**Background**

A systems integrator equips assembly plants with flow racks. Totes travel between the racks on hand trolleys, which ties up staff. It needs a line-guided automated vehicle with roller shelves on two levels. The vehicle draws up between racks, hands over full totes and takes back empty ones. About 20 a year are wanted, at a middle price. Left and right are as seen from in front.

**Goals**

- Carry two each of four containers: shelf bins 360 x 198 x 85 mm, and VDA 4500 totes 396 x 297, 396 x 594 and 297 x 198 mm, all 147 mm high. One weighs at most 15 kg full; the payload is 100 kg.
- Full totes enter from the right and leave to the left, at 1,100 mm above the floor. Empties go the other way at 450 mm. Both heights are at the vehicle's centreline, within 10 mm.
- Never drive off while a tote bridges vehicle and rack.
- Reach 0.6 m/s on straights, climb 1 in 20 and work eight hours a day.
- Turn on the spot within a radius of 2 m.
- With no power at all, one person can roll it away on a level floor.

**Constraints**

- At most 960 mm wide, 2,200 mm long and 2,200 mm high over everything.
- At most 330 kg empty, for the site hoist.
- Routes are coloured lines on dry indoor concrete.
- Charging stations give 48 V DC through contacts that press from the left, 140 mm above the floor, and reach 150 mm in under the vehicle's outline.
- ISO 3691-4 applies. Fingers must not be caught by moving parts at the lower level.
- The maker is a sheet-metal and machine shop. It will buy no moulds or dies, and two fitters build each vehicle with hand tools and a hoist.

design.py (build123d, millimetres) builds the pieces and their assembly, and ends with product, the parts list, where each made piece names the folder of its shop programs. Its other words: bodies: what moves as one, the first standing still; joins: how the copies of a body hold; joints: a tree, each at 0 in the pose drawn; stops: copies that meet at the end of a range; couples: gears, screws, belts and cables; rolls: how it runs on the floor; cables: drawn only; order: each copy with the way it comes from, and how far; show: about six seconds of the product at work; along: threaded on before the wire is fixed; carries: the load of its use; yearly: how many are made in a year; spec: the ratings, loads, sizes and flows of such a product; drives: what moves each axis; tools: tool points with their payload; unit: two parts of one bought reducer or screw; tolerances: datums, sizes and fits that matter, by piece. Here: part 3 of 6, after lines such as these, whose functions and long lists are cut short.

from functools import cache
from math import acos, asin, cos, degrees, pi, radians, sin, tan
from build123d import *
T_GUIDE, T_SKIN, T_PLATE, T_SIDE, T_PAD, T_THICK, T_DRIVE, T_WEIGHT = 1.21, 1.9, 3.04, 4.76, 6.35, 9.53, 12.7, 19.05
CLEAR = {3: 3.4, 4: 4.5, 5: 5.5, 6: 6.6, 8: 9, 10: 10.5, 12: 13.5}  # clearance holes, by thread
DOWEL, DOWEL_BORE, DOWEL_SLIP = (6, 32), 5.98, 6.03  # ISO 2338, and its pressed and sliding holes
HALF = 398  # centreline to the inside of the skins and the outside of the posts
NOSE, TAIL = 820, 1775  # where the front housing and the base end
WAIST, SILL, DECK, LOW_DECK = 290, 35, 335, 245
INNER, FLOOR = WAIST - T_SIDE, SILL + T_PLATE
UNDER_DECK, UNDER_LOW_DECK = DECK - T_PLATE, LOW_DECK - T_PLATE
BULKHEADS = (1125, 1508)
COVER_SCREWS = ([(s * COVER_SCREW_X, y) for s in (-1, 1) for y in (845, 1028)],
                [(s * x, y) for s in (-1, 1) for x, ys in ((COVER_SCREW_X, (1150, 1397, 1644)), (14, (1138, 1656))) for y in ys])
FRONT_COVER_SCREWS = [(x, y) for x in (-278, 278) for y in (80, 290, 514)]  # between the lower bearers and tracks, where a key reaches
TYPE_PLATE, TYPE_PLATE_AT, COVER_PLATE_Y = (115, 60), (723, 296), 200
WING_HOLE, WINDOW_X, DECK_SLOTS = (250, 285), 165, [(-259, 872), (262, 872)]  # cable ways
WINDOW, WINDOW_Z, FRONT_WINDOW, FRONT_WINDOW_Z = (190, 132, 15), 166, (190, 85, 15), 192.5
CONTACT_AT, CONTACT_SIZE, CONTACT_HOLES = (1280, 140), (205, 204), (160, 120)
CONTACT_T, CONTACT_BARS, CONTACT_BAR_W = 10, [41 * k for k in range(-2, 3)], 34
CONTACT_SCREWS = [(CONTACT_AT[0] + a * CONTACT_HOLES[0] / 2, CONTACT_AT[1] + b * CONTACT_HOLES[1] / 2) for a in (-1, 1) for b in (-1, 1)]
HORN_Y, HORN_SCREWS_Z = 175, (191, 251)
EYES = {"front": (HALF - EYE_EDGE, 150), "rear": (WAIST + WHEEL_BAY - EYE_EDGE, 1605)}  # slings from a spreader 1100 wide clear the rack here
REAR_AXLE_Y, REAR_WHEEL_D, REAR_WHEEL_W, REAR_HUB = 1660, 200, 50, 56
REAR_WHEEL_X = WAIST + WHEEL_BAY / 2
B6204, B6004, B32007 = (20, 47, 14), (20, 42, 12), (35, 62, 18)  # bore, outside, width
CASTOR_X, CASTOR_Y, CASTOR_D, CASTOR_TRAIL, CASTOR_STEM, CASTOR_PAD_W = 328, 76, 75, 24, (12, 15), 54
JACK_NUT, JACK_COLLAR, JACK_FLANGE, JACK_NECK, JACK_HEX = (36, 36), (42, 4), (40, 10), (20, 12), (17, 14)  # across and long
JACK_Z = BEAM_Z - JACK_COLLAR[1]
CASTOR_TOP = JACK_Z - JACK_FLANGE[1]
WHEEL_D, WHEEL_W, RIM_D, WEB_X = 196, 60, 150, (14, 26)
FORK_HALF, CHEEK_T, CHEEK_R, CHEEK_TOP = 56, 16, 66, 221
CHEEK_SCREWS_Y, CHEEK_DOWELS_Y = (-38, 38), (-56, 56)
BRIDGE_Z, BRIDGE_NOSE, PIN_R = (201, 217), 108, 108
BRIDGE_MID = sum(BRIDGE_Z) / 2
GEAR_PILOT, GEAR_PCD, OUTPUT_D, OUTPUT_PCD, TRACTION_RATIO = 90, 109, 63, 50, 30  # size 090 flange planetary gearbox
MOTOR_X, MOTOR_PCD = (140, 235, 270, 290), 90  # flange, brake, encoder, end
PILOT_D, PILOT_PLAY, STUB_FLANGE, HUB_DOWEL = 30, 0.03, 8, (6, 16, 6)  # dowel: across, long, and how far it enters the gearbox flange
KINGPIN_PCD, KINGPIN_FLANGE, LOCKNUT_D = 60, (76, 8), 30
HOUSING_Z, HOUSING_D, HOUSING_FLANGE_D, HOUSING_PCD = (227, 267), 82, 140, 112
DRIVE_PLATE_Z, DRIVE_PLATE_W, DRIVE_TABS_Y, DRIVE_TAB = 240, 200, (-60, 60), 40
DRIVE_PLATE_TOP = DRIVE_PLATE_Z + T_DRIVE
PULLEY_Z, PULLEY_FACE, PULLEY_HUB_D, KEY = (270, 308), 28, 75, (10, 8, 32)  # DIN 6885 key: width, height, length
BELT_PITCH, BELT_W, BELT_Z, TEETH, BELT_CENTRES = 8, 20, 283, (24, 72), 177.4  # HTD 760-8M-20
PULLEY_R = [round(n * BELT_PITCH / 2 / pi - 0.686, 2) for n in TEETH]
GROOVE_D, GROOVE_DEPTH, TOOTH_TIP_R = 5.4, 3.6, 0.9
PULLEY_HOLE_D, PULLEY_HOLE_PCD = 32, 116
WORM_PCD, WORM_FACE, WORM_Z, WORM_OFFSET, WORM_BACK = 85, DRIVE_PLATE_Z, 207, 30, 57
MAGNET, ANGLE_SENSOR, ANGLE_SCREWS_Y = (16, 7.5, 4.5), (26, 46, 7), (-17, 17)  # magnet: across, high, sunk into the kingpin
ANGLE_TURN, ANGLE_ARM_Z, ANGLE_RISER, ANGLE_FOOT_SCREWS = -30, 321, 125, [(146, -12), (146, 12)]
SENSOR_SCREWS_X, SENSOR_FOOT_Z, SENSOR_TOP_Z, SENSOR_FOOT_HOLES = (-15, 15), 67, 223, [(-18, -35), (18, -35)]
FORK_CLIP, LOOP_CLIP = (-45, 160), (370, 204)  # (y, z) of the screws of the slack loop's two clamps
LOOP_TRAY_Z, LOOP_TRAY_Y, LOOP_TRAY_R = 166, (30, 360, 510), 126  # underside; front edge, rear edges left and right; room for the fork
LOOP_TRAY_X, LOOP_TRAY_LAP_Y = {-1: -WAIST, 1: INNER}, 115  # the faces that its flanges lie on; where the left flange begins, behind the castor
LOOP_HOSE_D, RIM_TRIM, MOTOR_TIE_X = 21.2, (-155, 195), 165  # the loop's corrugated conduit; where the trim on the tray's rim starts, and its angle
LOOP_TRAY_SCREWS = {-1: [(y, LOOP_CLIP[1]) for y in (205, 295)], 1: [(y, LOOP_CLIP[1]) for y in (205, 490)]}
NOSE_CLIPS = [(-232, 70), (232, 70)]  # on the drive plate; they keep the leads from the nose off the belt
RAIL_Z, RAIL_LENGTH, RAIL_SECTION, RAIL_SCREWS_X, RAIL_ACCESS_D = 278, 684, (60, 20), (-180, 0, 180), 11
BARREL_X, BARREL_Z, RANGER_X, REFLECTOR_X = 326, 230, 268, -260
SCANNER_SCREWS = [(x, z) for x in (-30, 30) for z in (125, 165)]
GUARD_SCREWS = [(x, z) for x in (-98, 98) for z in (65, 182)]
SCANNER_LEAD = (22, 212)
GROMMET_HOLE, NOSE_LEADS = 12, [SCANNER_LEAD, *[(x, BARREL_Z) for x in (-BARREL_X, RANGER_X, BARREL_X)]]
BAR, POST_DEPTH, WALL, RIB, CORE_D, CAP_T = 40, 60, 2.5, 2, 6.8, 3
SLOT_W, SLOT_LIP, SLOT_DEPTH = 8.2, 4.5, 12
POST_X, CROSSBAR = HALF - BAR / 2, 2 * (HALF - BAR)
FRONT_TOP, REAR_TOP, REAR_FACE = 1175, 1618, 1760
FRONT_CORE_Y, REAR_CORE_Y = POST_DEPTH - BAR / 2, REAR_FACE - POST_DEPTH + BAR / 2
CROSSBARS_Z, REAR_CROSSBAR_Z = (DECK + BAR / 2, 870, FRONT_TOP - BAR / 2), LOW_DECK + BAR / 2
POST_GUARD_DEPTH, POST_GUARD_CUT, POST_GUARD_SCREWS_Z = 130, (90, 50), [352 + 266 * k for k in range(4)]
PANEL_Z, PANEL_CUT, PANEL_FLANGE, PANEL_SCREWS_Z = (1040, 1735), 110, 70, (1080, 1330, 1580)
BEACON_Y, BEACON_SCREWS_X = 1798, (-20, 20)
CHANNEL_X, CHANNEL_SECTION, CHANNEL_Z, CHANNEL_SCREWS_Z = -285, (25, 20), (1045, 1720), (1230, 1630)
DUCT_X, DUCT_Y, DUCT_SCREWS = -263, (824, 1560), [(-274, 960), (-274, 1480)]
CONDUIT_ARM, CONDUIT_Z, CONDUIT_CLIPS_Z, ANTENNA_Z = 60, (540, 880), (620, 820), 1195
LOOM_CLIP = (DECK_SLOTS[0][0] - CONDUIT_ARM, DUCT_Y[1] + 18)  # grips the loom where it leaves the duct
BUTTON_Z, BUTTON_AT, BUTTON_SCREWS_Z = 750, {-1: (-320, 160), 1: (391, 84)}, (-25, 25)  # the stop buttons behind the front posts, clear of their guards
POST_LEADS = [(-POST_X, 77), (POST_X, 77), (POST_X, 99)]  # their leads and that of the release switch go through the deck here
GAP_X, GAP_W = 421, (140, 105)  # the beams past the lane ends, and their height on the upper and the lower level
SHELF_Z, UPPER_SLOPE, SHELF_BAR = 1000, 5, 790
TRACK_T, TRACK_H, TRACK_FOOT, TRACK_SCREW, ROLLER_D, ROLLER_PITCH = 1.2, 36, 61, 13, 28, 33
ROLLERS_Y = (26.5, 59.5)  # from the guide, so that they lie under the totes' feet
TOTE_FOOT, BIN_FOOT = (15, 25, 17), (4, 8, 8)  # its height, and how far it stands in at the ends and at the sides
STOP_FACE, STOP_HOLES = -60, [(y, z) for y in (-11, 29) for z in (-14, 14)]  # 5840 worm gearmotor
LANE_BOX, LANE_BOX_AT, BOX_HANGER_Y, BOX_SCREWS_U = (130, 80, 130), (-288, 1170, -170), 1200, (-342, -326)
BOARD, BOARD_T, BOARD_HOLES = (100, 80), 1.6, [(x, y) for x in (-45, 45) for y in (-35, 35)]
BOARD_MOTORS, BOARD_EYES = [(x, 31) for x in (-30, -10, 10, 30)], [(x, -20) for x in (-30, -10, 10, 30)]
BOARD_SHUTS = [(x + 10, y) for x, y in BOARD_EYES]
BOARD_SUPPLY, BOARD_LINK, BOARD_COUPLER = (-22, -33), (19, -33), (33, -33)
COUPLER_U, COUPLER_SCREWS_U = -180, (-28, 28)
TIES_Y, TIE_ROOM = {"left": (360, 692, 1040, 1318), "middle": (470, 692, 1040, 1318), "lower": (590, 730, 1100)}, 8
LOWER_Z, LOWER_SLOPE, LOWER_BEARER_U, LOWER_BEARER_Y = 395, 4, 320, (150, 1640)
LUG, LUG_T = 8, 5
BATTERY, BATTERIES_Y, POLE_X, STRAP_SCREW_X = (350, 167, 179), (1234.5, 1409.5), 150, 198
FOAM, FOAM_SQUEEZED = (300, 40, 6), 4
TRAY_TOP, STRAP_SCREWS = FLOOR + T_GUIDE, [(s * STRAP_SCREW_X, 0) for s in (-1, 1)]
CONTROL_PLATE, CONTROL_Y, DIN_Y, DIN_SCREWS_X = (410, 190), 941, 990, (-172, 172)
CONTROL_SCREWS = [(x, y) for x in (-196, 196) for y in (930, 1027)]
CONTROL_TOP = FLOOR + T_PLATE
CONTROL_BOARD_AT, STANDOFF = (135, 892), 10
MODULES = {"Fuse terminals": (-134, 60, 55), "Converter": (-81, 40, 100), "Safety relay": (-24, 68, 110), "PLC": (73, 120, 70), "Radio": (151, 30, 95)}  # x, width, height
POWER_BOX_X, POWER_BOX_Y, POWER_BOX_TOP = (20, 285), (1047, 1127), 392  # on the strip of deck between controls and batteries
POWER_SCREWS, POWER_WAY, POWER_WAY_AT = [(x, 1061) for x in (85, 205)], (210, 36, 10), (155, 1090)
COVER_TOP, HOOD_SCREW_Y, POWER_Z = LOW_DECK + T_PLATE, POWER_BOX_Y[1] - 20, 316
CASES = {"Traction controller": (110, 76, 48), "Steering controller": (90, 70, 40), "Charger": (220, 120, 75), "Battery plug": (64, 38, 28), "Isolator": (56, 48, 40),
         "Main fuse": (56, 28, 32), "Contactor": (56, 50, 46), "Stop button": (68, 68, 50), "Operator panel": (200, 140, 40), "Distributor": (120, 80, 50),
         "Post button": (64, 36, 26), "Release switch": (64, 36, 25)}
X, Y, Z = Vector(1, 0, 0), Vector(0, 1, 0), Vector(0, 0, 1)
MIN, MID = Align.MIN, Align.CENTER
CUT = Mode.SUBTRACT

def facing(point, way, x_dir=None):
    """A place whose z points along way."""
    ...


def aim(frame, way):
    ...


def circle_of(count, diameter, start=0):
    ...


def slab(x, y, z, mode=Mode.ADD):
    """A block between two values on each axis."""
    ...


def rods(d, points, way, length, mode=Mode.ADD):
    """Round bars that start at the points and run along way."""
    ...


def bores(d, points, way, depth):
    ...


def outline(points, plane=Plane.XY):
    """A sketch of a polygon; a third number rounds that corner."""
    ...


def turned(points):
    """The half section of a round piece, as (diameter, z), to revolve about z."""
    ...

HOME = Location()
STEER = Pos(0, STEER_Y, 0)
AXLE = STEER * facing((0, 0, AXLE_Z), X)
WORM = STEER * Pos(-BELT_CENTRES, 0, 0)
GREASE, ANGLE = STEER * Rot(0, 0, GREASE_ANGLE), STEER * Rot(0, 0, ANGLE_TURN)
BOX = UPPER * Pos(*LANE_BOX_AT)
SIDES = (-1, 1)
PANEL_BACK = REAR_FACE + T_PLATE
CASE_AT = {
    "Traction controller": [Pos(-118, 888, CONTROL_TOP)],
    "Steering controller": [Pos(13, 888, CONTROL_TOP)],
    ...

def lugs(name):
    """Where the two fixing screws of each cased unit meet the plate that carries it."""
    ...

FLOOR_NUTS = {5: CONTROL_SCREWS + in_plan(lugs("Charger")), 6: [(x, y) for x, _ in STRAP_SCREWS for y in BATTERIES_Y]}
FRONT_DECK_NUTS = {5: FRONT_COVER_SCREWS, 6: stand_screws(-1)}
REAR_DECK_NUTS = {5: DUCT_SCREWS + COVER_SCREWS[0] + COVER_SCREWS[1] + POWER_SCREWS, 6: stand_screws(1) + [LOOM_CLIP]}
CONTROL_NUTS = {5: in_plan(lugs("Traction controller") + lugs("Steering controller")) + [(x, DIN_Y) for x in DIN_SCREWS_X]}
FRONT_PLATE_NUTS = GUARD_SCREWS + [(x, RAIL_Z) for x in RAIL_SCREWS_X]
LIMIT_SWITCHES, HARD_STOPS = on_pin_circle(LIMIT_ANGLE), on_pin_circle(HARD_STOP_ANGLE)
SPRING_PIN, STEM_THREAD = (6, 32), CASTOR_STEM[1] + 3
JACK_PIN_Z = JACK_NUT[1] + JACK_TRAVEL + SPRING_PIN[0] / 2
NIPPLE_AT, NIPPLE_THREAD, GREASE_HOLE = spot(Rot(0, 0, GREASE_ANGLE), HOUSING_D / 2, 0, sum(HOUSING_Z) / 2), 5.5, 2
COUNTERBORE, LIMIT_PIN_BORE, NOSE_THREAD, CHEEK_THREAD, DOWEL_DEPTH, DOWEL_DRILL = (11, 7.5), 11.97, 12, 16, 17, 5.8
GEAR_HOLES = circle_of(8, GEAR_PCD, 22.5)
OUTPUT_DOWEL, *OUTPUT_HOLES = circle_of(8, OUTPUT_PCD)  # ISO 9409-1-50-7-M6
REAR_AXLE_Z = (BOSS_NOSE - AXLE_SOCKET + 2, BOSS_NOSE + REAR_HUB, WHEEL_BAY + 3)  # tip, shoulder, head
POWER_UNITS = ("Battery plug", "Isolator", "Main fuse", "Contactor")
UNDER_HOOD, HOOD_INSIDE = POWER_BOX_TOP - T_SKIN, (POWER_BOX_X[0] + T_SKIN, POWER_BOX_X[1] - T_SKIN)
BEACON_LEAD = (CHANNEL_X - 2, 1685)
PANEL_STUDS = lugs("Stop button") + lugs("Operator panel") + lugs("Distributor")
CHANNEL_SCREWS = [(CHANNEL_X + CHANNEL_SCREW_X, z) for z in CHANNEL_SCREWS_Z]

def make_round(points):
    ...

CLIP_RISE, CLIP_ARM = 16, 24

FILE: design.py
def make_track(length, holes):
    near, far = ROLLERS_Y[0] - 0.5, ROLLERS_Y[1] + 0.5
    section = [(3, 0), (far + 1, 0), (far + 1, 27), (far, 27), (far, 1), (near, 1), (near, 27), (near - 1, 27), (near - 1, TRACK_T), (3, TRACK_T)]
    with BuildPart() as track:
        extrude(outline(section, Plane.YZ), length / 2, both=True)
        bores(CLEAR[6], [(x, TRACK_SCREW, 0) for x in holes], Z, TRACK_T)
    return track.part


def make_rollers(length):
    """The rollers of a track, which each turn on their own axle, as one solid"""
    count, axis, (near, far) = (length - ROLLER_D) // ROLLER_PITCH + 1, TRACK_H - ROLLER_D / 2, ROLLERS_Y
    stations = [(k - (count - 1) / 2) * ROLLER_PITCH for k in range(count)]
    with BuildPart() as rollers:
        rods(ROLLER_D, [(x, near, axis) for x in stations], Y, far - near)
        for y in (near - 0.5, far):  # the cage that holds their axles
            slab((stations[0] - 4, stations[-1] + 4), (y, y + 0.5), (axis - 4, axis + 4))
    return rollers.part


def make_tote(length, width, height, foot=TOTE_FOOT):
    inset, (base, at_end, at_side) = 8, foot
    along_in, across_in = (at_end, at_side) if length > width else (at_side, at_end)
    with BuildPart() as tote:
        with BuildSketch():
            RectangleRounded(length - 2 * along_in, width - 2 * across_in, 6)
        extrude(amount=base)
        with BuildSketch(Plane.XY.offset(base)):
            RectangleRounded(length - 2 * inset, width - 2 * inset, 6)
        extrude(amount=height - base)
        for low, high in ((base, base + 8), (height - 36, height - 33), (height - 12, height)):
            with BuildSketch(Plane.XY.offset(low)):
                RectangleRounded(length, width, 8)
            extrude(amount=high - low)
        for low in range(base + 29, height - 50, 22):  # level ribs round the corners
            with BuildSketch(Plane.XY.offset(low)):
                RectangleRounded(length, width, 8)
                Rectangle(length - 2 * 85, width, mode=CUT)
                Rectangle(length, width - 2 * 36, mode=CUT)
            extrude(amount=3)
        with BuildSketch(Plane.XY.offset(base)):  # upright ribs
            with Locations(*[(s * (length / 2 - x), 0) for s in SIDES for x in (14, 40, 85)]):
                Rectangle(4, width)
            with Locations(*[(0, s * y) for s in SIDES for y in (width / 2 - 14, width / 2 - 36, *((85, 150) if width > 400 else ()))]):
                Rectangle(length, 4)
        extrude(amount=height - base)
        with BuildSketch(Plane.XY.offset(base + 3)):
            RectangleRounded(length - 2 * inset - 6, width - 2 * inset - 6, 3)
        extrude(amount=height, mode=CUT)
        with BuildSketch(Plane.XY.offset(3)):
            RectangleRounded(length - 2 * along_in - 6, width - 2 * across_in - 6, 3)
        extrude(amount=base, mode=CUT)
    return tote.part


def make_card(width, height):
    with BuildPart() as card:
        Box(width, height, 1, align=(MID, MID, MIN))
    return card.part


def make_wheel_tyre():
    edge = WHEEL_W / 2
    return make_round([(RIM_D, -edge), (WHEEL_D - 2, -edge), (WHEEL_D, 6 - edge), (WHEEL_D, edge - 6), (WHEEL_D - 2, edge), (RIM_D, edge)])


def make_rear_wheel():
    hub, rim, seat = REAR_HUB / 2, REAR_WHEEL_W / 2, REAR_HUB / 2 - B6204[2]
    half = [(41, seat), (B6204[1] - 0.01, seat), (B6204[1] - 0.01, hub), (62, hub), (66, 5), (152, 5), (158, rim), (170, rim)]
    return make_round(half + [(d, -z) for d, z in half[::-1]])


def make_rear_tyre():
    rim = REAR_WHEEL_W / 2
    return make_round([(170, -rim), (REAR_WHEEL_D, -rim, 5), (REAR_WHEEL_D, rim, 5), (170, rim)])


def make_castor_head():
    d, length = CASTOR_STEM
    with BuildPart() as head:
        revolve(turned([(0, length), (d - 2, length), (d, length - 1), (d, -8), (62, -8), (62, -20), (30.1, -20), (30.1, -12), (0, -12)]), Axis.Z)
        extrude(outline(circle_of(6, 27 / cos(pi / 6))), -8)
    return head.part


CASTOR_AXLE = CASTOR_D / 2 - CASTOR_TOP
CASTOR_CROWN = CASTOR_AXLE + 47  # the top of the fork, where the spring sits


def make_castor_fork():
    coils = [p for k in range(5) for p in ((26, -29 - 8 * k), (42, -30 - 8 * k), (42, -34 - 8 * k), (26, -35 - 8 * k))]
    with BuildPart() as fork:
        revolve(turned([(0, -12.1), (30, -12.1), (30, -20), (62, -20), (62, -28), (26, -28), *coils, (26, CASTOR_CROWN - 1), (0, CASTOR_CROWN - 1)]), Axis.Z)  # swivel head and spring
        extrude(outline([(-26, CASTOR_CROWN), (30, CASTOR_CROWN), (CASTOR_TRAIL + 12, CASTOR_AXLE - 12, 10), (CASTOR_TRAIL - 12, CASTOR_AXLE - 12, 10)], Plane.YZ), 19, both=True)
        slab((-15, 15), (-40, 60), (CASTOR_CROWN - 6, CASTOR_AXLE - 20), CUT)
        rods(10, [(-21, CASTOR_TRAIL, CASTOR_AXLE)], X, 42)
    return fork.part


def make_castor_wheel():
    return make_round([(10.1, -14.9), (24, -14.9), (24, -12.5), (CASTOR_D, -12.5, 4), (CASTOR_D, 12.5, 4), (24, 12.5), (24, 14.9), (10.1, 14.9)])


CLAMP_SCREW = (12, 4, 128)


def make_gearbox_case():
    face, back = FORK_HALF, MOTOR_X[0]
    with BuildPart() as case:
        revolve(turned([(OUTPUT_D + 0.1, 32), (80, 32), (80, 46), (GEAR_PILOT - 0.04, 46), (GEAR_PILOT - 0.04, face), (118, face), (118, face + 7), (80, face + 7),
                        (80, back), (OUTPUT_D + 0.1, back)]), Axis.Z)
        with BuildSketch(Plane.XY.offset(back)):
            RectangleRounded(80, 80, 8)
            Circle(24.1 / 2, mode=CUT)
        extrude(amount=-25)
        bores(70.05, [(0, 0, back)], -Z, 4)
        bores(44, [(0, 0, back)], -Z, 20)
        bores(8, [(CLAMP_SCREW[0], 0, CLAMP_SCREW[2])], Y, 40)  # for the clamp's key
        bores(CLEAR[5], [(x, y, face) for x, y in GEAR_HOLES], Z, 7)
        bores(5, [(x, y, back) for x, y in circle_of(4, MOTOR_PCD, 45)], -Z, 14)
    return case.part


def make_gearbox_output():
    with BuildPart() as output:
        revolve(turned([(0, WEB_X[1]), (OUTPUT_D, WEB_X[1]), (OUTPUT_D, 100), (12.1, 100), (12.1, 70), (0, 70)]), Axis.Z)
        bores(6, [(x, y, WEB_X[1]) for x, y in OUTPUT_HOLES], Z, 14)
        bores(DOWEL_SLIP, [(*OUTPUT_DOWEL, WEB_X[1])], Z, HUB_DOWEL[2] + 1)
    return output.part


def make_gearbox_input():
    with BuildPart() as hub:
        revolve(turned([(0, 70.5), (12, 70.5), (12, 100.5), (24, 100.5), (24, 122), (38, 122), (38, 134), (14, 134), (14, 110), (0, 110)]), Axis.Z)
        slab((0, 20), (-0.75, 0.75), (110, 134), CUT)  # the slit that clamps the motor's shaft
        bores(7.5, [CLAMP_SCREW], Y, 20)
        bores(CLEAR[4], [CLAMP_SCREW], -Y, CLAMP_SCREW[1])
        bores(4, [CLAMP_SCREW], -Y, 24)
    return hub.part


MOTOR_PLUGS = ((200, 52), (280, 42))  # (along, above) the axis: power; brake and encoder


def make_motor_stator():
    front, back = MOTOR_X[:2]
    with BuildPart() as stator:
        revolve(turned([(14.1, front - 3), (70, front - 3), (70, front), (78, front), (78, back), (14.1, back), (14.1, back - 12), (43, back - 12), (43, front + 14),
                        (14.1, front + 14)]), Axis.Z)
        with BuildSketch(Plane.XY.offset(front)):
            RectangleRounded(80, 80, 8)
            Circle(20, mode=CUT)
            with PolarLocations(MOTOR_PCD / 2, 4, 45):
                Circle(CLEAR[5] / 2, mode=CUT)
        extrude(amount=10)
        slab((-11, 11), (36, MOTOR_PLUGS[0][1] + 10), (MOTOR_PLUGS[0][0], MOTOR_PLUGS[0][0] + 28))
    return stator.part


def make_motor_rotor():
    front, back, brake, end = MOTOR_X
    return make_round([(0, 110), (14, 110), (14, front + 15), (42, front + 15), (42, back - 13), (14, back - 13), (14, back + 4), (56, back + 4), (56, back + 9),
                       (14, back + 9), (14, brake), (8, brake), (8, end - 6), (0, end - 6)])


def make_motor_brake():
    front, back = MOTOR_X[1:3]
    return make_round([(58, front), (76, front), (76, back), (15, back), (15, front + 9.2), (58, front + 9.2)])


def make_motor_encoder():
    front, back = MOTOR_X[2:]
    with BuildPart() as encoder:
        revolve(turned([(15, front), (60, front), (60, back, 3), (0, back), (0, back - 5), (9, back - 5), (9, front + 1), (15, front + 1)]), Axis.Z)
        slab((-24, -10), (18, MOTOR_PLUGS[1][1] + 7), (MOTOR_PLUGS[1][0] - 4, back - 2))
    return encoder.part


def make_worm_case():
    with BuildPart() as case:
        with BuildSketch(Plane.XY.offset(WORM_FACE)):
            with Locations((40 - (40 + WORM_BACK) / 2, 0)):
                RectangleRounded(40 + WORM_BACK, 80, 14)
        extrude(amount=-62)
        rods(56, [(-WORM_OFFSET, 0, WORM_Z)], Y, 55)
        bores(14.1, [(0, 0, WORM_FACE)], -Z, 58)
        bores(8, [(x, y, WORM_FACE) for x, y in circle_of(4, WORM_PCD, 45)], -Z, 14)
    return case.part


SMALL_PULLEY_Z, SMALL_HUB_D = (BELT_Z - 24, BELT_Z + PULLEY_FACE / 2), 45
SMALL_SET_Z = SMALL_PULLEY_Z[0] + 5


def make_worm_output():
    foot = WORM_FACE - 57.9
    with BuildPart() as shaft:
        rods(14, [(0, 0, foot)], Z, SMALL_PULLEY_Z[1] + 1 - foot)
        slab((0, 9), (-2.5, 2.5), (SMALL_PULLEY_Z[0] + 2, SMALL_PULLEY_Z[1] - 2))  # its key
    return shaft.part


STEER_MOTOR_END = 200


def make_steering_motor():
    return make_round([(0, 55), (63, 55), (63, 175, 3), (48, 175), (48, STEER_MOTOR_END, 3), (0, STEER_MOTOR_END)])


def toothed(teeth, radius):
    """The section of an HTD 8M pulley."""
    with BuildSketch() as section:
        Circle(radius)
        with PolarLocations(radius - GROOVE_DEPTH + GROOVE_D / 2, teeth, 180 / teeth + 90):
            Circle(GROOVE_D / 2, mode=CUT)
        fillet(section.vertices().filter_by(lambda v: abs(Vector(v).length - radius) < 1e-3 and abs(v.Y) > 1e-3), TOOTH_TIP_R)
    return section.sketch


def make_small_pulley():
    (hub, top), low, flange = SMALL_PULLEY_Z, SMALL_PULLEY_Z[1] - PULLEY_FACE, 2
    with BuildPart() as pulley:
        extrude(Plane.XY.offset(low) * toothed(TEETH[0], PULLEY_R[0]), PULLEY_FACE)
        rods(66, [(0, 0, low), (0, 0, top - flange)], Z, flange)
        rods(SMALL_HUB_D, [(0, 0, hub)], Z, low - hub)
        bores(14.02, [(0, 0, hub)], Z, top - hub)
        slab((0, 9.3), (-2.5, 2.5), SMALL_PULLEY_Z, CUT)
        bores(5, [(0, 0, SMALL_SET_Z)], Y, SMALL_HUB_D)
    return pulley.part


def make_steering_pulley():
    length, web, rim_d = PULLEY_Z[1] - PULLEY_Z[0], 12, 158
    with BuildPart() as pulley:
        extrude(toothed(TEETH[1], PULLEY_R[1]), PULLEY_FACE)
        bores(rim_d, [(0, 0, 0), (0, 0, (PULLEY_FACE + web) / 2)], Z, (PULLEY_FACE - web) / 2)
        rods(PULLEY_HUB_D, [(0, 0, 0)], Z, length)
        bores(B32007[0], [(0, 0, 0)], Z, length)
        bores(PULLEY_HOLE_D, [(x, y, 0) for x, y in circle_of(6, PULLEY_HOLE_PCD)], Z, length)
        slab((0, B32007[0] / 2 + 3.3), (-KEY[0] / 2, KEY[0] / 2), (0, length), CUT)
    return pulley.part


def belt_loop(extra):
    """Lines and arcs round both pulleys, so far outside their tips."""
    small, large = (r + extra for r in PULLEY_R)
    lean = acos((large - small) / BELT_CENTRES)
    on_large, on_small = ([(x - r * cos(lean), s * r * sin(lean)) for s in SIDES] for x, r in ((0, large), (-BELT_CENTRES, small)))
    with BuildSketch() as loop:
        with BuildLine():
            ThreePointArc(on_large[0], (large, 0), on_large[1])
            Line(on_large[1], on_small[1])
            ThreePointArc(on_small[1], (-BELT_CENTRES - small, 0), on_small[0])
            Line(on_small[0], on_large[0])
        make_face()
    return loop.sketch, on_large, on_small


def make_belt():
    inside, on_large, on_small = belt_loop(0)
    spans = [(Vector(a), (Vector(b) - Vector(a)).normalized()) for a, b in zip(on_large, on_small)]
    with BuildPart() as belt:
        with BuildSketch():
            add(belt_loop(2.8)[0])
            add(inside, mode=CUT)
            with Locations(*[start + way * (28 + BELT_PITCH * k) for start, way in spans for k in range(16)]):  # the teeth in mesh are left out
                Circle(2.6)
        extrude(amount=BELT_W)
    return belt.part


STOP_MOTOR_END = 107


def make_stop_motor():
    with BuildPart() as motor:
        with BuildSketch(Plane.YZ):
            with Locations((9, 0)):
                RectangleRounded(58, 40, 5)
        extrude(amount=35)
        rods(31, [(17.5, 38, 0)], Y, STOP_MOTOR_END - 38)
        rods(13, [(0, 0, 0)], -X, 3)
        bores(8.05, [(-3, 0, 0)], X, 33)
        bores(4, [(0, y, z) for y, z in STOP_HOLES], X, 8)
    return motor.part


def make_stop_output():
    with BuildPart() as shaft:
        rods(8, [(-23, 0, 0)], X, 52.9)
        slab((-23, -8), (-4, 4), (-4, -3), CUT)
    return shaft.part


def make_barrel(d, front, back):
    """A threaded barrel sensor with its locknut on z = 0, looking along z."""
    with BuildPart() as sensor:
        revolve(turned([(0, -back), (d, -back), (d, front - 1), (d - 2, front), (0, front)]), Axis.Z)
        extrude(outline(circle_of(6, 1.5 * d)), 4)
    return sensor.part


def make_grommet():
    rim, barb = GROMMET_HOLE + 4, GROMMET_HOLE + 1.4
    return make_round([(7.2, -2), (rim, -2), (rim, 0), (GROMMET_HOLE, 0), (GROMMET_HOLE, T_PLATE), (barb, T_PLATE), (barb - 3, T_PLATE + 3), (7.2, T_PLATE + 3)])


def make_gland():
    with BuildPart() as gland:
        revolve(turned([(0, -8), (12, -8), (12, 5.5), (16.8, 5.5), (16.7, 16), (15.9, 17.1), (12, 22), (0, 22)]), Axis.Z)
        extrude(outline(circle_of(6, 15 / cos(pi / 6))), 3.5)
        bores(6.5, [(0, 0, -8)], Z, 30)
    return gland.part


def make_edge_trim(way, t):
    """Lines the edge of a cable way in sheet of thickness t."""
    (length, width, corner), wall = way, 1.5
    with BuildPart() as trim:
        for lip, low, high in ((wall, -wall, 0), (0, 0, t), (wall / 2, t, t + wall)):
            with BuildSketch(Plane.XY.offset(low)):
                RectangleRounded(length + 2 * lip, width + 2 * lip, corner + lip)
                RectangleRounded(length - 2 * wall, width - 2 * wall, corner - wall, mode=CUT)
            extrude(amount=high - low)
    return trim.part


def make_cable_tie():
    """Round a bearer, with the leads underneath."""
    with BuildPart() as tie:
        with BuildSketch(), Locations((0, -TIE_ROOM / 2)):
            RectangleRounded(BAR + 2.4, BAR + TIE_ROOM + 2.4, 5.2)
            RectangleRounded(BAR, BAR + TIE_ROOM, 4, mode=CUT)
        extrude(amount=2.4, both=True)
        slab((BAR / 2, BAR / 2 + 5), (-4, 3), (-4, 4))
    return tie.part


MOTOR_LEADS_Z = 45  # above the motor's axis, where they are tied to it


def make_motor_tie():
    """Round the traction motor and its three leads."""
    r, half, top = 39, 13, MOTOR_LEADS_Z + 4.6
    with BuildPart() as tie:
        with BuildSketch():
            for grow, mode in ((1.2, Mode.ADD), (0, CUT)):
                Circle(r + grow, mode=mode)
                flank = [circle_of(1, 2 * (r + grow), 34)[0], (half + grow / 2, top + grow, 4)]
                add(outline(flank + [(-p[0], *p[1:]) for p in flank[::-1]]), mode=mode)
        extrude(amount=2.4, both=True)
        slab((r, r + 5), (-4, 3), (-4, 4))
    return tie.part


def make_rim_trim():
    """Lies on the loop tray and turns down over its rim."""
    inside, wall = 2 * LOOP_TRAY_R, 1.5
    with BuildPart() as trim:
        revolve(turned([(inside - 2 * wall, -T_SKIN), (inside, -T_SKIN), (inside, 0), (inside + 16, 0), (inside + 6, wall), (inside - 2 * wall, wall, 1.4)]), Axis.Z, RIM_TRIM[1])
    return trim.part


def make_foam_pad():
    with BuildPart() as pad:
        Box(*FOAM, align=(MID, MID, MIN))
    return pad.part


def make_lamp():
    return make_round([(0, -22), (16, -22), (16, 0), (28, 0), (28, 10, 4), (0, 10)])


def make_antenna():
    return make_round([(0, -12), (12, -12), (12, 0), (20, 0), (20, 12), (12, 34), (6, 40), (5, 150, 2), (0, 150)])


def make_scanner():
    with BuildPart() as scanner:
        extrude(outline([(-51, 0), (-51, -105, 18), (51, -105, 18), (51, 0)], Plane.XY.offset(98)), 92)
        slab((-16, 16), (-105, -104), (118, 170), CUT)  # display
        slab((-25, 40), (-78, -40), (190, SCANNER_LEAD[1] + 5))  # system plug
        rods(17, [(-8, -59, 190), (25, -59, 190)], Z, 38)
        bores(5, [(x, 0, z) for x, z in SCANNER_SCREWS], -Y, 8)
    return scanner.part


def make_scanner_head():
    return make_round([(0, 36), (98, 36, 5), (98, 60), (88, 62), (72, 98), (0, 98)])


def make_ranger():
    with BuildPart() as sensor:
        with BuildSketch():
            with Locations((0, BARREL_Z - RAIL_Z + 10)):
                RectangleRounded(60, 56, 5)
        extrude(amount=24)
        slab((-12, 12), (-12, 12), (0, T_PLATE))
        bores(CLEAR[6], [(0, 0, 0)], Z, T_PLATE)
        bores(20, [(x, BARREL_Z - RAIL_Z + 6, 24) for x in (-13, 13)], -Z, 1.5)
    return sensor.part


def make_reflector():
    with BuildPart() as reflector:
        with BuildSketch():
            RectangleRounded(50, 50, 3)
            Circle(CLEAR[6] / 2, mode=CUT)
        extrude(amount=T_PLATE)
    return reflector.part

def make_coupler():
    with BuildPart() as coupler:
        with BuildSketch():
            with Locations((0, -19)):
                RectangleRounded(80, 76, 6)
        extrude(amount=30)
        rods(26, [(0, -36, 30)], Z, 3)
        bores(CLEAR[5], [(u, 0, 0) for u in COUPLER_SCREWS_U], Z, 30)
        bores(10, [(u, 0, 16) for u in COUPLER_SCREWS_U], Z, 14)
    return coupler.part


def make_floor_sensor(length, width):
    """The line sensor and the tag reader hang under the same bracket."""
    with BuildPart() as sensor:
        with BuildSketch():
            with Locations((0, -8 - width / 2)):
                RectangleRounded(length, width, 5)
        extrude(amount=-35)
        rods(12, [(length / 2 - 12, -25, 0)], Z, 12)
        bores(5, [(x, y, 0) for x, y in SENSOR_FOOT_HOLES], -Z, 8)
    return sensor.part


def make_horn():
    with BuildPart() as horn:
        revolve(turned([(0, 0), (78, 0), (78, 14), (60, 38), (0, 38)]), Axis.Z)
        bores(5, [(0, z - sum(HORN_SCREWS_Z) / 2, 0) for z in HORN_SCREWS_Z], Z, 9)
    return horn.part


def make_contact_base():
    with BuildPart() as base:
        with BuildSketch():
            RectangleRounded(*CONTACT_SIZE, 4)
        extrude(amount=CONTACT_T)
        rods(24, [(0, 0, 0)], -Z, 18)
        with Locations(*[(0, y, CONTACT_T) for y in CONTACT_BARS]):  # the bars are moulded in
            add(make_contact_bar(), mode=CUT)
        bores(6, [(y - CONTACT_AT[0], z - CONTACT_AT[1], 0) for y, z in CONTACT_SCREWS], Z, 8.5)
    return base.part


def make_contact_bar():
    with BuildPart() as bar:
        half = CONTACT_SIZE[0] / 2 - 2
        extrude(outline([(-half, 0), (half, 0), (half - 12, 4), (12 - half, 4)], Plane.XZ), CONTACT_BAR_W / 2, both=True)
        extrude(outline([(-6, 0), (-9, -4), (9, -4), (6, 0)], Plane.YZ), CONTACT_HOLES[0] / 2 - 10, both=True)
    return bar.part


POLE_Y, POLE_D, POLE_H = 50, 18, 14


def make_battery():
    with BuildPart() as battery:
        with BuildSketch():
            RectangleRounded(*BATTERY[:2], 6)
        extrude(amount=BATTERY[2])
        rods(POLE_D, [(s * POLE_X, POLE_Y, BATTERY[2]) for s in SIDES], Z, POLE_H)
    return battery.part


LINK_FUSE_L = 30


def make_link_fuse():
    """Clamps on a pole, and takes the link at its end."""
    with BuildPart() as fuse:
        with BuildSketch():
            with Locations((0, (LINK_FUSE_L - 14) / 2)):
                RectangleRounded(28, LINK_FUSE_L + 14, 5)
            Circle(POLE_D / 2, mode=CUT)
        extrude(amount=POLE_H)
    return fuse.part


def make_din_rail():
    half = [(17.5, 7.5), (12.5, 7.5), (12.5, 1), (13.5, 0), (13.5, 6.5), (17.5, 6.5)]
    with BuildPart() as rail:  # EN 60715, 35 x 7.5
        extrude(outline([half[0], half[1], half[2], *[(-y, z) for y, z in (half[2], half[1], half[0], half[5], half[4], half[3])], *half[3:]], Plane.YZ),
                DIN_SCREWS_X[1] + 10, both=True)
        bores(CLEAR[5], [(x, 0, 0) for x in DIN_SCREWS_X], Z, 1)
    return rail.part


STRIP_Y, STRIP_H = 34, 8


def make_module(name):
    _, width, height = MODULES[name]
    with BuildPart() as module:
        slab((-width / 2, width / 2), (-44, 44), (3, height))
        slab((-width / 2, width / 2), (-17.5, 17.5), (6.5, 7.5), CUT)  # its clip on the rail
        slab((-width / 2, width / 2), (-15, 15), (3, 6.5), CUT)
        for s in SIDES:  # plug-in terminal strips
            slab((2 - width / 2, width / 2 - 2), (s * (STRIP_Y - 8), s * (STRIP_Y + 8)), (height, height + STRIP_H))
    return module.part


def make_case(name):
    """A cased unit with two fixing lugs."""
    length, width, height = CASES[name]
    with BuildPart() as case:
        with BuildSketch():
            RectangleRounded(length, width, 4)
        extrude(amount=height)
        with BuildSketch():
            SlotCenterToCenter(length + 2 * LUG, 14)
            with Locations(*[(s * (length / 2 + LUG), 0) for s in SIDES]):
                Circle(CLEAR[5] / 2, mode=CUT)
        extrude(amount=LUG_T)
        if name.endswith("controller") or name == "Charger":  # terminal strip and cooling fins
            slab((6 - length / 2, length / 2 - 6), (-8, 8), (height, height + STRIP_H))
            with Locations((0, 0, height)), GridLocations(10, width - 20, length // 10 - 1, 2):
                Box(4, 20, 16, mode=CUT)
        if name == "Isolator":
            add(make_isolator_knob(), mode=CUT)
        if name == "Release switch":  # its lock, with the key out
            rods(22, [(0, 0, height)], Z, 5)
            slab((-4, 4), (-1, 1), (height, height + 5), CUT)
        if name == "Operator panel":
            slab((-78, 78), (-48, 48), (height - 1.5, height), CUT)
    return case.part


def make_stop_head(d, height):
    return make_round([(0, 0), (0.7 * d, 0), (0.7 * d, height - 14), (d, height - 12), (d, height, 8), (0, height)])


def make_isolator_knob():
    with BuildPart() as knob:
        rods(22, [(0, 0, 0)], -Z, 26)
        for s in SIDES:  # finger flats
            slab((s * 4, s * 12), (-12, 12), (-26, -12), CUT)
        revolve(turned([(0, 0), (8, 0), (8, 8), (12, 8), (12, 12), (0, 12)]), Axis.Z)  # its spindle
    return knob.part


LID, BOX_WALL, BOARD_Y = 16, 3, 29
BOX_ENTRIES = [(x, y) for y, plugs in ((-4, BOARD_MOTORS), (-11, BOARD_SHUTS), (-18, BOARD_EYES)) for x, _ in plugs]


def make_lane_box():
    length, depth, height = LANE_BOX
    with BuildPart() as box:
        with BuildSketch(Plane.XZ.offset(-depth / 2)):
            RectangleRounded(length, height, 6)
        extrude(amount=depth - LID)
        slab((BOX_WALL - length / 2, length / 2 - BOX_WALL), (-depth / 2, depth / 2 - BOX_WALL), (BOX_WALL - height / 2, height / 2 - BOX_WALL), CUT)
        bosses = [(x, BOARD_Y, z) for x, z in BOARD_HOLES]
        rods(8, bosses, Y, depth / 2 - BOARD_Y)
        bores(3, bosses, Y, 7)
        inserts = [(u - LANE_BOX_AT[0], BOX_HANGER_Y - LANE_BOX_AT[1], height / 2) for u in BOX_SCREWS_U]
        rods(12, inserts, -Z, 9)
        bores(5, inserts, -Z, 7)
        bores(7, [(x, y, height / 2) for x, y in BOX_ENTRIES + [(50, -4)]], -Z, BOX_WALL)
        bores(9, [(x, -4, -height / 2) for x, _ in (BOARD_SUPPLY, BOARD_LINK)], Z, BOX_WALL)
    return box.part


def make_lane_box_lid():
    length, depth, height = LANE_BOX
    with BuildPart() as lid:
        with BuildSketch(Plane.XZ.offset(depth / 2)):
            RectangleRounded(length + 3, height + 3, 7)
        extrude(amount=-LID)
        slab((BOX_WALL - length / 2, length / 2 - BOX_WALL), (BOX_WALL - depth / 2, 0), (BOX_WALL - height / 2, height / 2 - BOX_WALL), CUT)
        bores(8, [(a * 57, -depth / 2, b * 57) for a in SIDES for b in SIDES], Y, 1.5)  # its captive screws
    return lid.part


BEACON_POLE, BEACON_LENS = 160, 45


def make_beacon_pole():
    with BuildPart() as pole:
        revolve(turned([(0, 0), (56, 0), (56, 8), (25, 16), (25, BEACON_POLE - 25), (70, BEACON_POLE - 10), (70, BEACON_POLE), (0, BEACON_POLE)]), Axis.Z)
        bores(5, [(x, 0, 0) for x in BEACON_SCREWS_X], Z, 7)
        bores(12, [(0, 0, 0)], Z, 7)
    return pole.part


def make_beacon_lens():
    return make_round([(0, 0), (70, 0), (70, BEACON_LENS, 3), (0, BEACON_LENS)])


# ---------------------------------------------------------------- where the copies stand, by piece and by group

PLACES = {}


def place(piece, group, places):
    PLACES.setdefault(piece, {})[group] = list(places)


def fasten(piece, group, points, way, frame=HOME):
    """Screws whose heads bear at the points and look along way."""
    place(piece, group, [frame * facing(p, way) for p in points])


def everywhere(piece):
    return [p for group in PLACES[piece].values() for p in group]


def named(piece, *groups):
    """The names of a piece's copies in those groups, or of all."""
    owners = [group for group, places in PLACES[piece].items() for _ in places]
    return [f"{piece}-{k + 1}" for k, group in enumerate(owners) if not groups or group in groups]


CLINCHED = {}  # for each plate, the pieces and groups that are pressed into it


def clinch(piece, plate, points, way):
    """Self-clinching nuts and studs, at the face of the plate that they start from."""
    groups = CLINCHED.setdefault(plate, [])
    groups.append((piece, f"{plate} {len(groups) + 1}"))
    fasten(*groups[-1], points, way)


for plate, nuts, z in (("Floor", FLOOR_NUTS, SILL), ("Front deck", FRONT_DECK_NUTS, UNDER_DECK), ("Rear deck", REAR_DECK_NUTS, UNDER_LOW_DECK),
                       ("Control plate", CONTROL_NUTS, FLOOR)):
    for d, points in nuts.items():
        clinch(f"Clinch nut M{d}", plate, [(x, y, z) for x, y in points], -Z)
clinch("Clinch nut M6", "Front plate", [(x, T_PLATE, z) for x, z in FRONT_PLATE_NUTS], Y)
clinch("Clinch nut M6", "Front bulkhead", [(x, NOSE, BRIDGE_MID) for x in SENSOR_SCREWS_X], Y)
clinch("Clinch nut M5", "Power box back", [p + Y * T_PLATE for name in POWER_UNITS for p in lugs(name)], Y)
for s, x in zip(SIDES, HOOD_INSIDE):
    clinch("Clinch nut M5", "Power box back", [(x - s * T_PLATE, HOOD_SCREW_Y, POWER_Z)], X * -s)
clinch("Clinch nut M5", "Rear panel", [(x, PANEL_BACK, z) for x, z in CHANNEL_SCREWS], Y)
clinch("Clinch stud", "Rear panel", [p - Y * T_PLATE for p in PANEL_STUDS], Y)

# Chassis, covers and nose
HANDS, HALF_TURN = {"left": -1, "right": 1}, Rot(0, 0, 180)
place("Post pad", "front", [Pos(s * POST_X, FRONT_CORE_Y, UNDER_DECK - T_PAD / 2) * Rot(0, 90 - 90 * s, 0) for s in SIDES])
place("Post pad", "rear", [Pos(s * POST_X, REAR_CORE_Y, UNDER_LOW_DECK - T_PAD / 2) * HALF_TURN * Rot(0, 90 + 90 * s, 0) for s in SIDES])
for name, s in HANDS.items():
    place("Wing trim", name, [facing((s * INNER, *WING_HOLE), X * s)])
    place("Front window trim", name, [facing((s * WINDOW_X, NOSE, FRONT_WINDOW_Z), -Y)])
    place("Window trim", name, [facing((s * WINDOW_X, y, WINDOW_Z), -Y) for y in BULKHEADS])
for end, deck in zip(EYES, (DECK, LOW_DECK)):
    place("Eye plug", end, [Pos(s * EYES[end][0], EYES[end][1], deck) * Rot(0, 0, 90 - 90 * s) for s in SIDES])
    place("Lifting pad", end, [plug * Pos(0, 0, -T_PLATE) for plug in PLACES["Eye plug"][end]])
place("Jack plug", "all", [Pos(s * CASTOR_X, CASTOR_Y, DECK) for s in SIDES])
place("Skid", "all", [STEER * Rot(0, 0, 90 - 90 * s) for s in SIDES])
place("Type plate", "all", [facing((-HALF - T_SKIN, *TYPE_PLATE_AT), -X), Pos(0, COVER_PLATE_Y, DECK + T_PLATE)])
place("Deck trim", "all", [facing((x, y, LOW_DECK), -Z, Y) for x, y in DECK_SLOTS])
fasten("Button screw M5x10", "front cover", [(x, y, DECK + T_PLATE) for x, y in FRONT_COVER_SCREWS], Z)
fasten("Button screw M5x10", "bay covers", [(x, y, COVER_TOP) for cover in COVER_SCREWS for x, y in cover], Z)
fasten("Button screw M5x8", "scanner", [(x, 0, z) for x, z in SCANNER_SCREWS], Y)
fasten("Button screw M5x8", "horn", [(-HALF - T_SKIN, HORN_Y, z) for z in HORN_SCREWS_Z], -X)
fasten("Button screw M6x12", "scanner guard", [(x, -T_PLATE, z) for x, z in GUARD_SCREWS], -Y)
fasten("Button screw M6x16", "rail", [(x, SLOT_DEPTH - RAIL_SECTION[1], RAIL_Z) for x in RAIL_SCREWS_X], -Y)
fasten("Button screw M6x12", "contact plate", [(-INNER, y, z) for y, z in CONTACT_SCREWS], X)
place("Grommet", "nose", [facing((x, 0, z), Y) for x, z in NOSE_LEADS])
place("Grommet", "deck", [facing((*p, DECK), -Z) for p in POST_LEADS])
RAIL_FACE = Pos(0, -RAIL_SECTION[1], RAIL_Z)
ON_RAIL = (-BARREL_X, REFLECTOR_X, RANGER_X, BARREL_X)
place("Slot nut M6", "rail left", [RAIL_FACE * facing((x, 0, 0), -Y, Z) for x in ON_RAIL[:2]])
place("Slot nut M6", "rail right", [RAIL_FACE * facing((x, 0, 0), -Y, Z) for x in ON_RAIL[2:]])
fasten("Button screw M6x12", "rail fittings", [(x, -T_PLATE, 0) for x in ON_RAIL], -Y, RAIL_FACE)
CONTACT = facing((-WAIST, *CONTACT_AT), -X)

# Steered drive unit. Its screws, those of the axles and those of the stops go in with medium thread locker.
fasten("Cap screw M10x25", "housing", [(x, y, DRIVE_PLATE_TOP) for x, y in circle_of(6, HOUSING_PCD)], Z, STEER)
fasten("Cap screw M10x12", "hard stops", [(x, y, DRIVE_PLATE_Z) for x, y in HARD_STOPS], -Z, STEER)
fasten("Cap screw M6x16", "kingpin", [(x, y, BRIDGE_Z[0] + COUNTERBORE[1]) for x, y in circle_of(6, KINGPIN_PCD)], -Z, STEER)
CHEEKS = ("bearing cheek", "gear cheek")
for name, s in zip(CHEEKS, SIDES):
    fasten("Cap screw M8x30", name, [(s * FORK_HALF, y, BRIDGE_MID) for y in CHEEK_SCREWS_Y], X * s, STEER)
    fasten("Dowel", name, [(s * (FORK_HALF - DOWEL[1]), y, BRIDGE_MID) for y in CHEEK_DOWELS_Y], X * s, STEER)
fasten("Cap screw M5x20", "gearbox", [(x, y, FORK_HALF + 7) for x, y in GEAR_HOLES], Z, AXLE)
fasten("Cap screw M5x20", "motor", [(x, y, MOTOR_X[0] + 10) for x, y in circle_of(4, MOTOR_PCD, 45)], Z, AXLE)
fasten("Cap screw M4x12", "clamp", [CLAMP_SCREW], Y, AXLE)
fasten("Cap screw M6x30", "hub", [(x, y, WEB_X[0] - STUB_FLANGE) for x, y in OUTPUT_HOLES], -Z, AXLE)
SENSOR_MOUNTS = {"line sensor": STEER * Pos(0, -BRIDGE_NOSE, 0), "tag reader": Pos(0, NOSE - T_PLATE, 0)}
for name, mount in SENSOR_MOUNTS.items():
    place("Sensor bracket", name, [mount])
    fasten("Button screw M6x12", name, [(x, -T_PLATE, BRIDGE_MID) for x in SENSOR_SCREWS_X], -Y, mount)
    fasten("Button screw M5x8", name, [(x, y, SENSOR_FOOT_Z + T_PLATE) for x, y in SENSOR_FOOT_HOLES], Z, mount)
WASHER = (8.4, 16, 1.6)
place("Washer", "gearmotor", [WORM * Pos(x, y, DRIVE_PLATE_TOP + T_PLATE) for x, y in circle_of(4, WORM_PCD, 45)])
fasten("Cap screw M8x30", "gearmotor", [(x, y, DRIVE_PLATE_TOP + T_PLATE + WASHER[2]) for x, y in circle_of(4, WORM_PCD, 45)], Z, WORM)
fasten("Set screw M5x10", "small pulley", [(0, 17, SMALL_SET_Z)], Y, WORM)
TAPERS = [STEER * Pos(0, 0, HOUSING_Z[0]), STEER * facing((0, 0, HOUSING_Z[1]), -Z)]
fasten("Grease nipple", "housing", [NIPPLE_AT], aim(GREASE, X), STEER)
ANGLE_SEAT = ANGLE * Pos(0, 0, ANGLE_ARM_Z + T_PLATE)
fasten("Button screw M4x10", "angle sensor", [(0, y, ANGLE_SENSOR[2]) for y in ANGLE_SCREWS_Y], Z, ANGLE_SEAT)
fasten("Button screw M5x12", "angle bracket", [(*p, DRIVE_PLATE_TOP + T_PLATE) for p in ANGLE_FOOT_SCREWS], Z, ANGLE)
CLIPS = {"fork": STEER * facing((FORK_HALF, *FORK_CLIP), X, Z), "chassis": facing((INNER - T_SKIN, *LOOP_CLIP), -X, -Z)}
CLIPS |= {name + " nose": STEER * facing((*at, DRIVE_PLATE_TOP), Z, X * s) for (name, s), at in zip(HANDS.items(), NOSE_CLIPS)}
for name, clip in CLIPS.items():
    place("Cable clip" if name.endswith("nose") else "Loop clamp", name, [clip])
    fasten("Button screw M5x12", name + " clip", [(0, 0, 5)], Z, clip)
for name, s in HANDS.items():
    fasten("Button screw M5x8", name + " tray", [(LOOP_TRAY_X[s] - T_SKIN, *p) for p in LOOP_TRAY_SCREWS[s]], -X)
place("Proximity sensor", "limits", [STEER * facing((x, y, DRIVE_PLATE_TOP), Z) for x, y in LIMIT_SWITCHES])

# Rear wheels and castors
REAR_WHEELS = {name: facing((s * REAR_WHEEL_X, REAR_AXLE_Y, REAR_WHEEL_D / 2), X) for name, s in HANDS.items()}
JACKS = {name: Pos(s * CASTOR_X, CASTOR_Y, JACK_Z) for name, s in HANDS.items()}
CASTORS = {name: jack * Pos(0, 0, -JACK_FLANGE[1]) for name, jack in JACKS.items()}
for name, s in HANDS.items():
    for piece in ("Wheel bearing inner", "Wheel bearing outer"):
        place(piece, name, [REAR_WHEELS[name] * facing((0, 0, e * (REAR_HUB / 2 - B6204[2])), Z * e) for e in SIDES])
    boss = facing((s * WAIST, REAR_AXLE_Y, REAR_WHEEL_D / 2), X * s)
    place("Axle boss", name, [boss])
    place("Rear axle", name, [boss])
    place("Wheel spacer", name, [REAR_WHEELS[name]])
    fasten("Axle screw", name, [(0, 0, REAR_AXLE_Z[2])], Z, boss)
    place("Castor pad", name, [JACKS[name] * Pos(0, 0, JACK_COLLAR[1] + T_THICK / 2) * Rot(0, 90 - 90 * s, 0)])
    for piece in ("Jack nut", "Jack spindle"):
        place(piece, name, [JACKS[name]])
    fasten("Spring pin", name, [(-SPRING_PIN[1] / 2, 0, JACK_PIN_Z)], X, JACKS[name])

# Electrics
CASE_FIXINGS = dict.fromkeys(("Post button-1", "Post button-2"), "Button screw M5x8") | dict.fromkeys(("Stop button-1", "Stop button-2", "Operator panel-1", "Distributor-1"), "Nylon nut")
for name, places in CASE_AT.items():
    for k, case in enumerate(places, 1):
        fixing = CASE_FIXINGS.setdefault(f"{name}-{k}", "Button screw M5x12")
        fasten(fixing, f"{name}-{k}", [(s * (CASES[name][0] / 2 + LUG), 0, LUG_T) for s in SIDES], Z, case)
fasten("Button screw M5x8", "DIN rail", [(x, DIN_Y, CONTROL_TOP + 1) for x in DIN_SCREWS_X], Z)
fasten("Button screw M5x10", "control plate", [(x, y, CONTROL_TOP) for x, y in CONTROL_SCREWS], Z)
fasten("Button screw M5x10", "power back", [(*p, COVER_TOP) for p in POWER_SCREWS], Z)
for (name, s), x in zip(HANDS.items(), POWER_BOX_X):
    fasten("Button screw M5x8", "hood " + name, [(x, HOOD_SCREW_Y, POWER_Z)], X * s)
fasten("Button screw M6x12", "strap", [(x, y, TRAY_TOP + T_SKIN) for x, y in FLOOR_NUTS[6]], Z)
place("Battery tray", "all", [Pos(0, y, FLOOR) for y in BATTERIES_Y])
place("Battery strap", "all", [Pos(0, y, TRAY_TOP) for y in BATTERIES_Y])
place("Foam pad", "all", [strap * Pos(0, 0, BATTERY[2] + FOAM_SQUEEZED - FOAM[2]) for strap in everywhere("Battery strap")])
fasten("Button screw M5x10", "duct", [(x, y, LOW_DECK + BAR) for x, y in DUCT_SCREWS], Z)
place("Duct spacer", "duct", [Pos(x, y, LOW_DECK) for x, y in DUCT_SCREWS])
BOARDS = {"upper": BOX * facing((0, BOARD_Y, 0), -Y), "lower": Pos(*CONTROL_BOARD_AT, FLOOR + STANDOFF)}
for name, board in BOARDS.items():
    place("Lane board", name, [board])
    fasten("Cap screw M3x8", name, [(x, y, BOARD_T) for x, y in BOARD_HOLES], Z, board)
place("Standoff", "board", [BOARDS["lower"] * Pos(x, y, -STANDOFF) for x, y in BOARD_HOLES])

# End frames
place("Crossbar", "front", [facing((-CROSSBAR / 2, BAR / 2, z), X, -Y) for z in CROSSBARS_Z])
place("Crossbar", "rear", [facing((-CROSSBAR / 2, REAR_FACE - BAR / 2, REAR_CROSSBAR_Z), X, -Y)])
for name, s in HANDS.items():
    inside = s * (CROSSBAR / 2 + WALL)
    fasten("Cap screw M8x25", name + " front crossbars", [(inside, BAR / 2, z) for z in CROSSBARS_Z], X * s)
    fasten("Cap screw M8x25", name + " rear crossbar", [(inside, REAR_FACE - BAR / 2, REAR_CROSSBAR_Z)], X * s)
fasten("Cap screw M8x25", "front posts", [(s * POST_X, FRONT_CORE_Y, UNDER_DECK - T_PAD) for s in SIDES], -Z)
fasten("Cap screw M8x25", "rear posts", [(s * POST_X, REAR_CORE_Y, UNDER_LOW_DECK - T_PAD) for s in SIDES], -Z)
place("Post cap", "front", [Pos(s * POST_X, FRONT_CORE_Y, FRONT_TOP - CAP_T) for s in SIDES])
place("Post cap", "rear", [Pos(s * POST_X, REAR_CORE_Y, REAR_TOP - CAP_T) * HALF_TURN for s in SIDES])
fasten("Button screw M5x10", "post guards", [(s * POST_X, -T_SKIN, z) for s in SIDES for z in POST_GUARD_SCREWS_Z], -Y)
fasten("Button screw M5x10", "panel", [(s * POST_X, PANEL_BACK, z) for s in SIDES for z in PANEL_SCREWS_Z], Y)
BUTTON_FEET = [(s * POST_X, POST_DEPTH, BUTTON_Z + z) for s in SIDES for z in BUTTON_SCREWS_Z]
fasten("Button screw M5x10", "button brackets", [Vector(p) + Y * T_PLATE for p in BUTTON_FEET], Y)
fasten("Slot nut M5", "post guards", [(s * POST_X, 0, z) for s in SIDES for z in POST_GUARD_SCREWS_Z], -Y)
fasten("Slot nut M5", "switches", lugs("Release switch") + BUTTON_FEET, Y)
fasten("Slot nut M5", "panel", [(s * POST_X, REAR_FACE, z) for s in SIDES for z in PANEL_SCREWS_Z], Y)
fasten("Button screw M5x8", "beacon", [(x, BEACON_Y, PANEL_Z[1] - T_PLATE) for x in BEACON_SCREWS_X], -Z)
fasten("Button screw M5x10", "channel", [(x, REAR_FACE - CHANNEL_SECTION[1], z) for x, z in CHANNEL_SCREWS], -Y)
place("Channel spacer", "channel", [facing((x, REAR_FACE, z), -Y) for x, z in CHANNEL_SCREWS])
place("Grommet", "panel", [facing((BEACON_LEAD[0], REAR_FACE, BEACON_LEAD[1]), Y)])
REAR_SLOT = Pos(-POST_X, REAR_FACE - POST_DEPTH, 0)
CONDUIT = REAR_SLOT * Pos(CONDUIT_ARM, -CLIP_RISE, 0)
ANTENNA = REAR_SLOT * Pos(0, 0, ANTENNA_Z)
place("Conduit clip", "conduit", [REAR_SLOT * facing((0, 0, z), -Y) for z in CONDUIT_CLIPS_Z])
place("Slot nut M6", "conduit", everywhere("Conduit clip"))
fasten("Button screw M6x12", "conduit", [(0, -5, z) for z in CONDUIT_CLIPS_Z], -Y, REAR_SLOT)
place("Conduit clip", "loom", [Pos(*LOOM_CLIP, LOW_DECK)])
fasten("Button screw M6x12", "loom", [(*LOOM_CLIP, LOW_DECK + 5)], Z)
place("Slot nut M6", "antenna", [ANTENNA * facing((0, 0, -30), -Y)])
fasten("Button screw M6x12", "antenna", [(0, -T_PLATE, -30)], -Y, ANTENNA)
for level, z, slope, w in zip(("upper", "lower"), (SHELF_Z, LOWER_Z), (UPPER_SLOPE, -LOWER_SLOPE), GAP_W):  # each beam runs past the ends of all lanes of its level
    heights = [round(z + s * GAP_X * tan(radians(slope)) + w) for s in SIDES]
    place("Gap tab", level, [facing((s * POST_X, REAR_FACE - POST_DEPTH, height), -Y, X * s) for s, height in zip(SIDES, heights)])
place("Slot nut M6", "gap tabs", everywhere("Gap tab"))
place("Button screw M6x12", "gap tabs", [tab * Pos(0, 0, T_PLATE) for tab in everywhere("Gap tab")])
place("Gap sensor", "all", [tab * Pos(GAP_X - POST_X, 0, T_PLATE) for tab in everywhere("Gap tab")])

# Upper level
ENDS, LOCK_WASHER = {"front": -1, "rear": 1}, (8.7, 13.5, 2.5)
